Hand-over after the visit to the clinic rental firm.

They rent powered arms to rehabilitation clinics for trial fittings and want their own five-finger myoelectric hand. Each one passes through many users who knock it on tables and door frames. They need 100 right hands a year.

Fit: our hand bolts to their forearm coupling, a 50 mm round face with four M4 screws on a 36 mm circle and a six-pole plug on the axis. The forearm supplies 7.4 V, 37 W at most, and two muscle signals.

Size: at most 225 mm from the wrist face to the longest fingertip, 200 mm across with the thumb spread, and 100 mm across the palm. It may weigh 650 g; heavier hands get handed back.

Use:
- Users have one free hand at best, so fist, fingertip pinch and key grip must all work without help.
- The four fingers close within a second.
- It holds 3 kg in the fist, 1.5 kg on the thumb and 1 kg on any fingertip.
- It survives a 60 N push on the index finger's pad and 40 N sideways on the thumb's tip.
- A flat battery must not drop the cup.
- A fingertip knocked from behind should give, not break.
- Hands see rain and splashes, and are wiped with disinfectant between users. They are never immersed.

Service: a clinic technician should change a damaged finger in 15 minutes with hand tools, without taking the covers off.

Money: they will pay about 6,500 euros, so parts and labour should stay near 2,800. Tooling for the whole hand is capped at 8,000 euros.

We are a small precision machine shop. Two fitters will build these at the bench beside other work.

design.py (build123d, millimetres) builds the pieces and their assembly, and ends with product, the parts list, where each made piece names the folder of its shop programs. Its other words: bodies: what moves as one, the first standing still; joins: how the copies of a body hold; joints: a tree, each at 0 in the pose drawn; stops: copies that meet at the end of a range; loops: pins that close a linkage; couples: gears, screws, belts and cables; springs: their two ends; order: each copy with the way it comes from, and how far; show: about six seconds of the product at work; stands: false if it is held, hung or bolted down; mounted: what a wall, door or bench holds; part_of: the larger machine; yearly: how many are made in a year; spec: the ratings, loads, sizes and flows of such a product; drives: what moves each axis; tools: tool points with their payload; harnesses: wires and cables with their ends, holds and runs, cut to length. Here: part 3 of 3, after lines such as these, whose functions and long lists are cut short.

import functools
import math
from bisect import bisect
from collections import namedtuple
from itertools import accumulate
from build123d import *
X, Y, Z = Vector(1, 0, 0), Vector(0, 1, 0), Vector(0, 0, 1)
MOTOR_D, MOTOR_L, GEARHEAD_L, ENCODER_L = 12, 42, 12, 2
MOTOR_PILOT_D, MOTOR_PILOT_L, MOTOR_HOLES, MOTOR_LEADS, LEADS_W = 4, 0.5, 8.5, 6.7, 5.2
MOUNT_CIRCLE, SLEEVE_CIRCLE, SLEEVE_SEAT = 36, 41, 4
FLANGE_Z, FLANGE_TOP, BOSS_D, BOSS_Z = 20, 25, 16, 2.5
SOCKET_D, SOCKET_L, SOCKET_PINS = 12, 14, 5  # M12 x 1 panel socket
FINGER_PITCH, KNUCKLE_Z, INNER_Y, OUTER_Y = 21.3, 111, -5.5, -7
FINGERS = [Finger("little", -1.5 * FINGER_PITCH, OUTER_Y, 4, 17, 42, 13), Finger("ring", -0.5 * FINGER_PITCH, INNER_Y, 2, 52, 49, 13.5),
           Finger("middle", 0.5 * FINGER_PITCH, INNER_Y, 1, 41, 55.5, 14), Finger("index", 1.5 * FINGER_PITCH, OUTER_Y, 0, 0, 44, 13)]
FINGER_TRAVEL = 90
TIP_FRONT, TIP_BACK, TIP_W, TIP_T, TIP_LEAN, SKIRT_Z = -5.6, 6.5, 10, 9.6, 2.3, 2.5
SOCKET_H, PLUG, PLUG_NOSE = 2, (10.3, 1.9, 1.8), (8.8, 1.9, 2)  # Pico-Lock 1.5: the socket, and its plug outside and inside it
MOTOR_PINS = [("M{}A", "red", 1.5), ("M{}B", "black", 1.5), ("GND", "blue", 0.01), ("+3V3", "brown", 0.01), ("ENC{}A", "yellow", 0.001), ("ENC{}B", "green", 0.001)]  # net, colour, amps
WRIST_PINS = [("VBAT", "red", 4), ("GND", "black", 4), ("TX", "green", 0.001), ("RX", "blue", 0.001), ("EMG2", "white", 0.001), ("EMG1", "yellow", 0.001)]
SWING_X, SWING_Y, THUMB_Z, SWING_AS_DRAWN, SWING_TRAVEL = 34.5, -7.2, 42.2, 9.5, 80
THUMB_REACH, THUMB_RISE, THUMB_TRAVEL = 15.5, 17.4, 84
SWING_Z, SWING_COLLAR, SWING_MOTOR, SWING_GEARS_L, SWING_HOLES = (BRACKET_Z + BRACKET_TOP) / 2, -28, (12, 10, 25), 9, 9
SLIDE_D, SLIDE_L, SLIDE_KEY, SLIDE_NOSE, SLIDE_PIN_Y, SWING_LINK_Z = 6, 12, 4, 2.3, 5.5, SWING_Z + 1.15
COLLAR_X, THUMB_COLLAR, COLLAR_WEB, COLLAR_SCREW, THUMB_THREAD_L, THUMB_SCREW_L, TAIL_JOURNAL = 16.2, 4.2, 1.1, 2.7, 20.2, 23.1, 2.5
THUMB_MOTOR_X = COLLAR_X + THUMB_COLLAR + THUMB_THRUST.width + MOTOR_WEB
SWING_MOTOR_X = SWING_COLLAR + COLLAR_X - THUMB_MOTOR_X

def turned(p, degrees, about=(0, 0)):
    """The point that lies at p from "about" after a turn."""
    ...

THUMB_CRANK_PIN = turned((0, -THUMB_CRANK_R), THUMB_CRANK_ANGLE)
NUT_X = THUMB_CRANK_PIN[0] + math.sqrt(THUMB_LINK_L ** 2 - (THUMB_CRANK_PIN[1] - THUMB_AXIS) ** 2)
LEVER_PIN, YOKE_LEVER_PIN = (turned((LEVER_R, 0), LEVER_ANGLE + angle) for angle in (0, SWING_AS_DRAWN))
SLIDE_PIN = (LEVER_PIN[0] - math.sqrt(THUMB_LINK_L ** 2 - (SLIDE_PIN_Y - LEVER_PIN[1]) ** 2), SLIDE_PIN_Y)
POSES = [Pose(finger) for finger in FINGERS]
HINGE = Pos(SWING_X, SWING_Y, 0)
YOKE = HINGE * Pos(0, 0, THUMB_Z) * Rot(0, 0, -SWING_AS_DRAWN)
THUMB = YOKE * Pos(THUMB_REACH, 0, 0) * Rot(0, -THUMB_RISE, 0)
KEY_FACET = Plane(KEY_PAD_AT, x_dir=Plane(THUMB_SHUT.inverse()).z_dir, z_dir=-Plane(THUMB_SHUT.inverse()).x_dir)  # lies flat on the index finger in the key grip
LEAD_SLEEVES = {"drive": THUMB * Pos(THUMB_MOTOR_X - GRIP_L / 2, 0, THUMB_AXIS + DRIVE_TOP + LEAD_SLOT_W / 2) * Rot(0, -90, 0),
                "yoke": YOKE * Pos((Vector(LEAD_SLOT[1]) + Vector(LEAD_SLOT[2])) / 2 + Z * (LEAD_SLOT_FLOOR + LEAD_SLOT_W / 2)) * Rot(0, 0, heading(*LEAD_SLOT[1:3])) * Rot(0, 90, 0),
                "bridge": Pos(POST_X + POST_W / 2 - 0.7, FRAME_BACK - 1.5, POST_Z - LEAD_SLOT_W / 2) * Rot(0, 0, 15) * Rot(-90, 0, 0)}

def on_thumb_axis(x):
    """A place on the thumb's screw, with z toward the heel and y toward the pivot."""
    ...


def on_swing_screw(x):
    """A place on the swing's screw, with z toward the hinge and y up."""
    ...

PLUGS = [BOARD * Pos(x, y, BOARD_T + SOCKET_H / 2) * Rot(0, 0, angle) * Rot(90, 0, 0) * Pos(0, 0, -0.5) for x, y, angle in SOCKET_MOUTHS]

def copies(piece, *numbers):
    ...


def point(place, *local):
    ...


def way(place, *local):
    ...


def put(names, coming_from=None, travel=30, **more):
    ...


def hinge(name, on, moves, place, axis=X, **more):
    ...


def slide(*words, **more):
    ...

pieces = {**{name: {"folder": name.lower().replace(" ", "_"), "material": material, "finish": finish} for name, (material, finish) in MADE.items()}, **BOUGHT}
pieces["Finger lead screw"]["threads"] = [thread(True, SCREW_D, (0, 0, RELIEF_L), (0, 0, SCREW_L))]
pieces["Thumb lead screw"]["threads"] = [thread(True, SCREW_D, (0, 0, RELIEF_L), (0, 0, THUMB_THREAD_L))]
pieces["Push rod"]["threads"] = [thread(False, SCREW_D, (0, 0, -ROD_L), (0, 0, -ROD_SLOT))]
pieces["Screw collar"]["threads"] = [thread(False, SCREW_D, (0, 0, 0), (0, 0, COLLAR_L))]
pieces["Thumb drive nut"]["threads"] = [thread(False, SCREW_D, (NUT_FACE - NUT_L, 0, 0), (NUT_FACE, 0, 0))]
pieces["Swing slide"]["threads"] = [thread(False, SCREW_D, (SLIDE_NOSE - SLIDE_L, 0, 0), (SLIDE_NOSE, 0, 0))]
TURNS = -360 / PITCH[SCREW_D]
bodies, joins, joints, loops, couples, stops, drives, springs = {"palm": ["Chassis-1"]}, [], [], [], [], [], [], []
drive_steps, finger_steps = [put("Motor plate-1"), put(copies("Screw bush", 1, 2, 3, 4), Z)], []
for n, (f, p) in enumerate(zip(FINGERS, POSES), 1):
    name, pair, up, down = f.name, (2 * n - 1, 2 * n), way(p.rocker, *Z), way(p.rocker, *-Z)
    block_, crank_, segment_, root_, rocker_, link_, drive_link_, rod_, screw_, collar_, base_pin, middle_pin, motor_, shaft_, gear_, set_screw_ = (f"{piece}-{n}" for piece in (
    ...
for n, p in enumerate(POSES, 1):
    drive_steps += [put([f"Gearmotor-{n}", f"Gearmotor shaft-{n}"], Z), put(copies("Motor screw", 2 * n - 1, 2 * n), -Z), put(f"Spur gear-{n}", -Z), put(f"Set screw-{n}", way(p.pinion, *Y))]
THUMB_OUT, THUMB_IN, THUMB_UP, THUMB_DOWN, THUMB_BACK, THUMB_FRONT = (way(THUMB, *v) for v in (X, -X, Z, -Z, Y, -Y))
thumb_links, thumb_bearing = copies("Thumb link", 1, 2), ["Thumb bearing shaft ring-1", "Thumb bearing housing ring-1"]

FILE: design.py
thumb_nut, thumb_crank = on_thumb_axis(NUT_X), THUMB * Pos(THUMB_CRANK_PIN[0], 0, THUMB_CRANK_PIN[1])
bodies |= {"thumb yoke": ["Thumb yoke-1", "Lead sleeve-2", "Thumb crank pin-1", "Lever pin-1", *copies("Pivot pin", 1, 2)],
           "swing link": ["Thumb link-3"], "swing slide": ["Swing slide-1"], "swing screw": ["Thumb lead screw-2", "Swing gearmotor shaft-1", "Set screw-6"],
           "thumb": ["Thumb drive housing-1", "Lead sleeve-1", "Gearmotor-5", "Thumb shell-1", "Thumb heel-1", "Key pad-1", "Tail bearing-1", "Tail pin-1", "Tail screw-1", thumb_bearing[1],
                     *copies("Bush", 17, 18), *copies("Motor screw", 9, 10), *copies("Pivot cap", 1, 2), *copies("Thumb shell screw", 1, 2)],
           "thumb links": thumb_links, "thumb nut": ["Thumb drive nut-1"], "thumb screw": ["Thumb lead screw-1", "Gearmotor shaft-5", thumb_bearing[0], "Set screw-5"]}
# The knurled inserts are set in with heat
joins += [[a, b, "press"] for b, pressed in {"Thumb yoke-1": ["Thumb crank pin-1", "Lever pin-1", *copies("Pivot pin", 1, 2)], "Thumb bracket-1": ["Swing pin-1"],
                                             "Thumb drive housing-1": copies("Bush", 17, 18), "Chassis-1": copies("Chassis dowel", 1, 2), "Wrist bridge-1": copies("Bridge dowel", 1, 2, 3),
                                             "Palm shell-1": copies("Insert", 1, 2), "Back shell-1": copies("Insert", 3, 4)}.items() for a in pressed]
# The sleeves take silicone adhesive.
joins += [*([piece, "Thumb shell-1", "glue"] for piece in ("Key pad-1", *copies("Pivot cap", 1, 2))), ["Roof seal-1", "Back shell-1", "glue"],
          *([f"Motor plug-{n}", "Control board-1", "snap"] for n in range(1, 7)),
          *([f"Lead sleeve-{n}", piece, "glue"] for n, piece in enumerate(("Thumb drive housing-1", "Thumb yoke-1", "Wrist bridge-1"), 1))]
joints += [hinge("thumb swing", "palm", "thumb yoke", YOKE, -Z, range=[0, SWING_TRAVEL]),
           hinge("swing lever pin", "thumb yoke", "swing link", HINGE * Pos(*LEVER_PIN, SWING_LINK_Z), Z),
           slide("swing stroke", "palm", "swing slide", on_swing_screw(SLIDE_PIN[0])), hinge("swing screw", "palm", "swing screw", on_swing_screw(SWING_COLLAR)),
           hinge("thumb flexion", "thumb yoke", "thumb", THUMB, THUMB_FRONT, range=[0, THUMB_TRAVEL]),
           hinge("thumb crank pin", "thumb yoke", "thumb links", thumb_crank, THUMB_FRONT),
           slide("thumb stroke", "thumb", "thumb nut", thumb_nut, THUMB_OUT), hinge("thumb screw", "thumb", "thumb screw", on_thumb_axis(COLLAR_X), THUMB_OUT)]
loops += [{"between": ["thumb links", "thumb nut"], "at": point(thumb_nut), "axis": THUMB_FRONT},
          {"between": ["swing link", "swing slide"], "at": point(HINGE, *SLIDE_PIN, SWING_LINK_Z), "axis": list(Z)}]
couples += [{"follows": "thumb screw", "drive": "thumb stroke", "ratio": TURNS, "between": ["Thumb lead screw-1", "Thumb drive nut-1"]},
            {"follows": "swing screw", "drive": "swing stroke", "ratio": TURNS, "between": ["Thumb lead screw-2", "Swing slide-1"]}]
stops += [*({"joint": "thumb swing", "at": angle, "between": ["Thumb yoke-1", "Thumb bracket-1"]} for angle in (0, SWING_TRAVEL)),
          {"joint": "thumb flexion", "at": 0, "between": ["Thumb drive nut-1", "Thumb drive housing-1"]}]
drives += [{"joint": "thumb flexion", "by": ["Gearmotor-5", "Gearmotor shaft-5"], "rated": 1.4, "peak": 2.3, "speed": 70},
           {"joint": "thumb swing", "by": ["Swing gearmotor-1", "Swing gearmotor shaft-1"], "rated": 0.08, "peak": 0.25, "speed": 90}]  # places the empty thumb; its screw then locks it against the grip

# Screws in metal and the screw collars go in with thread locker; lead screws, gears, pins and springs are greased.
# The nylon thrust washers are gauged and paired to leave the swing's screw and its hinge 0.08 to 0.15 of end play.
order = [
    put("Chassis-1"), put(copies("Chassis dowel", 1, 2), -Z), {"group": "finger drives", "steps": drive_steps}, put("@finger drives", -Z, 50), put("Plate screw-1", -Z), *finger_steps,
    {"group": "thumb linkage", "steps": [put("Thumb yoke-1"), put("Thumb link-3", -X), put("Lever pin-1", Z), put("Thumb crank pin-1", THUMB_BACK), put(thumb_links[0], THUMB_FRONT),
                                         put("Thumb drive nut-1", THUMB_BACK), put(thumb_links[1], THUMB_BACK)]},
    {"group": "swing drive", "steps": [put("Swing mount-1"), put(["Swing gearmotor-1", "Swing gearmotor shaft-1"], -X), put(copies("Motor screw", 11, 12), X), put("Thrust washer-4", X),
                                       put("Thumb lead screw-2", X), put("Set screw-6", Z), put("Thrust washer-3", X)]},
    {"group": "thumb", "steps": [
        put("Thumb drive housing-1"), put("Bush-17", THUMB_FRONT), put("Bush-18", THUMB_BACK), put(["Gearmotor-5", "Gearmotor shaft-5"], THUMB_OUT), put(copies("Motor screw", 9, 10), THUMB_IN, 45),
        put(thumb_bearing, THUMB_IN, 45), put("Thumb lead screw-1", THUMB_IN, 45), put("Set screw-5", THUMB_UP), put("@thumb linkage", THUMB_IN, 35),
        put("Pivot pin-1", THUMB_FRONT), put("Pivot pin-2", THUMB_BACK), put("Tail bearing-1", THUMB_IN), put("Tail pin-1", THUMB_BACK), put("Tail screw-1", THUMB_IN),
        put("Lead sleeve-1", THUMB_UP), put("Lead sleeve-2", Z), put("Swing slide-1", -Z, 10), put("Thumb bracket-1", -X, 40), put(copies("Thrust washer", 1, 2), -Y), put("Swing pin-1", Z),
        put("@swing drive", -X, 40), put(copies("Mount screw", 1, 2), -X, 45)]},
    {"group": "bridge", "steps": [put("Wrist bridge-1"), put(copies("Bridge dowel", 1, 2), -Z), put("Bridge dowel-3", -Y)]},
    put("@bridge", -Z), put(copies("Post screw", 1, 2), -Z, 40), put("Lead sleeve-3", Y), put("@thumb", -Y, 40), put(copies("Frame screw", 3, 4), -Y),
    put("Wrist flange-1", -Z), put(copies("Frame screw", 1, 2), -Z), {"group": "socket", "steps": [put("Wrist socket-1")]}, put("@socket", -Z),
    put("Control board-1", Y), *(put(f"Motor plug-{n}", way(at, *Z), 8) for n, at in enumerate(PLUGS, 1)), put(copies("Board screw", 1, 2, 3, 4), Y),
    {"group": "thumb shell", "steps": [put("Thumb shell-1"), put("Key pad-1", way(THUMB, *KEY_FACET.z_dir)), put("Pivot cap-1", THUMB_FRONT), put("Pivot cap-2", THUMB_BACK)]},
    put("Thumb heel-1", THUMB_DOWN), put("@thumb shell", THUMB_OUT, 90), put(copies("Thumb shell screw", 1, 2), THUMB_DOWN),
    {"group": "palm shell", "steps": [put("Palm shell-1"), put(copies("Insert", 1, 2), -Z)]},
    {"group": "back shell", "steps": [put("Back shell-1"), put(copies("Insert", 3, 4), -Z), put("Roof seal-1", -Y)]},
    put("@back shell", Y, 50), put("@palm shell", -Y, 50), put(copies("Shell screw", 1, 2, 3, 4), -Z), put(copies("Lug screw", 1, 2, 3, 4), Z, 110),
    put("Wrist sleeve-1", -Z), put(copies("Sleeve screw", 1, 2, 3, 4), -Z)]


# Supply rails
#   7.4 V, 4 A running and 5 A peak: the forearm's two protected lithium cells and its switch, which is the stop; wrist socket, Wrist harness, J7, fuse F1.
#   3.3 V, 0.1 A: regulator U1, for controller U2 and the six encoders.
# Motors and encoders: little and ring on bridge U3 (J1, J2), middle and index on U4 (J3, J4), thumb flexion and swing on U5 (J5, J6), each by its own six leads.
#   The bridges limit every motor to 0.8 A, so six moving together draw 4.8 A at most. U2 tightens a grip by raising one bridge at a time to 2.4 A for 0.2 s,
#   with the others off, which is 4.8 A again. A 12 mm gearmotor gives 158 N at its screw for each amp: 240 N at the short-time rating of 1.5 A, and 380 N at the peak.
#   The plugs are rated 3 A. U2 homes each axis at 0.8 A against its open stop. The lead screws hold a grip without current; there are no brakes.
# Two muscle electrodes and the service port: Wrist harness, J7, U2.
def motor_leads(name, n, motor_copy, tab, route, holds=None, signals="AWG30", amps=math.inf, **plug):
    return {"name": f"{name} leads", "after": "Board screw-1", "holds": holds or {}, "runs": [["motor", *route, "board"]],
            "ends": {"motor": {"on": motor_copy, "by": "lead", "at": point(tab), "out": way(tab, *Z), "pins": {str(k): point(tab, x, 0, 0) for k, x in enumerate((-2, -1, -0.1, 0.65, 1.4, 2.15), 1)}},
                     "board": {"board": "Control board-1", "ref": f"J{n}", "drawn": f"Motor plug-{n}", "at": point(PLUGS[n - 1], 0, 0, PLUG[2]), "amps": 2.5, "mm2": 0.22,
                               "keyed": "by length: each motor's leads reach only their own socket", **plug}},
            "wires": [[net.format(n), f"board.{k}", f"motor.{k}", f"{signals if k > 2 else 'AWG26'} flex {colour}", min(amps, load)] for k, (net, colour, load) in enumerate(MOTOR_PINS, 1)]}


LEAD_TAB = Pos(0, MOTOR_LEADS, ENCODER_L - MOTOR_L)
harnesses = [motor_leads(f.name.title(), n, f"Gearmotor-{n}", p.motor * LEAD_TAB, [50 if f.y == OUTER_Y else 21]) for n, (f, p) in enumerate(zip(FINGERS, POSES), 1)]
harnesses += [
    motor_leads("Thumb", 5, "Gearmotor-5", on_thumb_axis(THUMB_MOTOR_X) * LEAD_TAB,
                [45, "drive", 36, point(YOKE, THUMB_REACH + 3, 0, 0.8), "yoke", 44, point(YOKE, 3, 7.4, 1), [36, 6, 41], [29, 5, 38], "bridge", 11],
                {name: {"by": f"Lead sleeve-{n}", "at": point(at), "along": way(at, *Z)} for n, (name, at) in enumerate(LEAD_SLEEVES.items(), 1)}, "AWG32", fitted_in_place=True),
    motor_leads("Swing", 6, "Swing gearmotor-1", on_swing_screw(SWING_MOTOR_X) * Location(Plane((MOTOR_LEADS, 0, ENCODER_L / 2 - SWING_MOTOR[2]), x_dir=Y, z_dir=X)), [24], amps=0.8),
    {"name": "Wrist", "after": "Board screw-1", "runs": [["wrist", 23, [0, 1, FLANGE_TOP], "board"]],
     "ends": {"wrist": {"on": "Wrist socket-1", "by": "solder", "after": "Wrist socket-1", "at": [0, 0, BOSS_Z + SOCKET_L], "out": list(Z),
                        "pins": {str(k + 1): [*turned((SOCKET_PINS / 2, 0), 60 * k), BOSS_Z + SOCKET_L] for k in range(6)}},
              "board": {"board": "Control board-1", "ref": "J7", "amps": 5, "mm2": 0.52, "fitted_in_place": True}},
     "wires": [[net, f"wrist.{k}", f"board.{k}", f"{'AWG22' if amps > 1 else 'AWG26'} PTFE {colour}", amps] for k, (net, colour, amps) in enumerate(WRIST_PINS, 1)]}]


def grip(closed, swing, flexion, seconds):
    fingers = {f"{f.name} {joint}": to for f, p, angle in zip(FINGERS, POSES, closed) for joint, to in (("base", angle - f.base), ("slip", -p.slip))}
    return {"move": {**fingers, "thumb swing": swing, "thumb flexion": flexion}, "seconds": seconds}


PADS = [point(p.tip, 0, -TIP_LEAN - TIP_T / 2, f.length - 7) for f, p in zip(FINGERS, POSES)]
FIST, OPEN, PINCH, THUMB_PINCH, THUMB_KEY = [FINGER_TRAVEL] * 4, [0] * 4, [80, 80, 66, 66], 43.5, 83.4
product = {
    "name": "Five-finger robotic hand", "yearly": 100, "part_of": "arm prosthesis", "stands": False, "mounted": ["Wrist sleeve-1"],
    "pieces": pieces, "bodies": bodies, "joins": joins, "joints": joints, "loops": loops, "couples": couples, "stops": stops, "springs": springs, "drives": drives, "order": order,
    "harnesses": harnesses,
    "tools": [{"on": "Palm shell-1", "at": [0, -15, 85], "payload_kg": 3}, {"on": "Thumb shell-1", "at": point(THUMB, 74, -1, -6.7), "payload_kg": 1.5},
              *({"on": f"{f.name.title()} fingertip-1", "at": pad, "payload_kg": 1} for f, pad in zip(FINGERS, PADS))],
    "show": [grip(OPEN, 0, 0, 0.4), grip(FIST, 0, 0, 1), grip(OPEN, 0, 0, 1), grip(OPEN, SWING_TRAVEL, 0, 1), grip(PINCH, SWING_TRAVEL, THUMB_PINCH, 1), grip(OPEN, 0, 0, 1), grip(FIST, 0, THUMB_KEY, 1.3)],
    "spec": {"grams": 520, "volts": 7.4, "watts": 37, "mates": [["Wrist sleeve-1", f"PCD {MOUNT_CIRCLE}"]],
             "loads": [{"on": "Index fingertip-1", "newtons": 60, "way": list(Y), "at": PADS[3]}]},
}
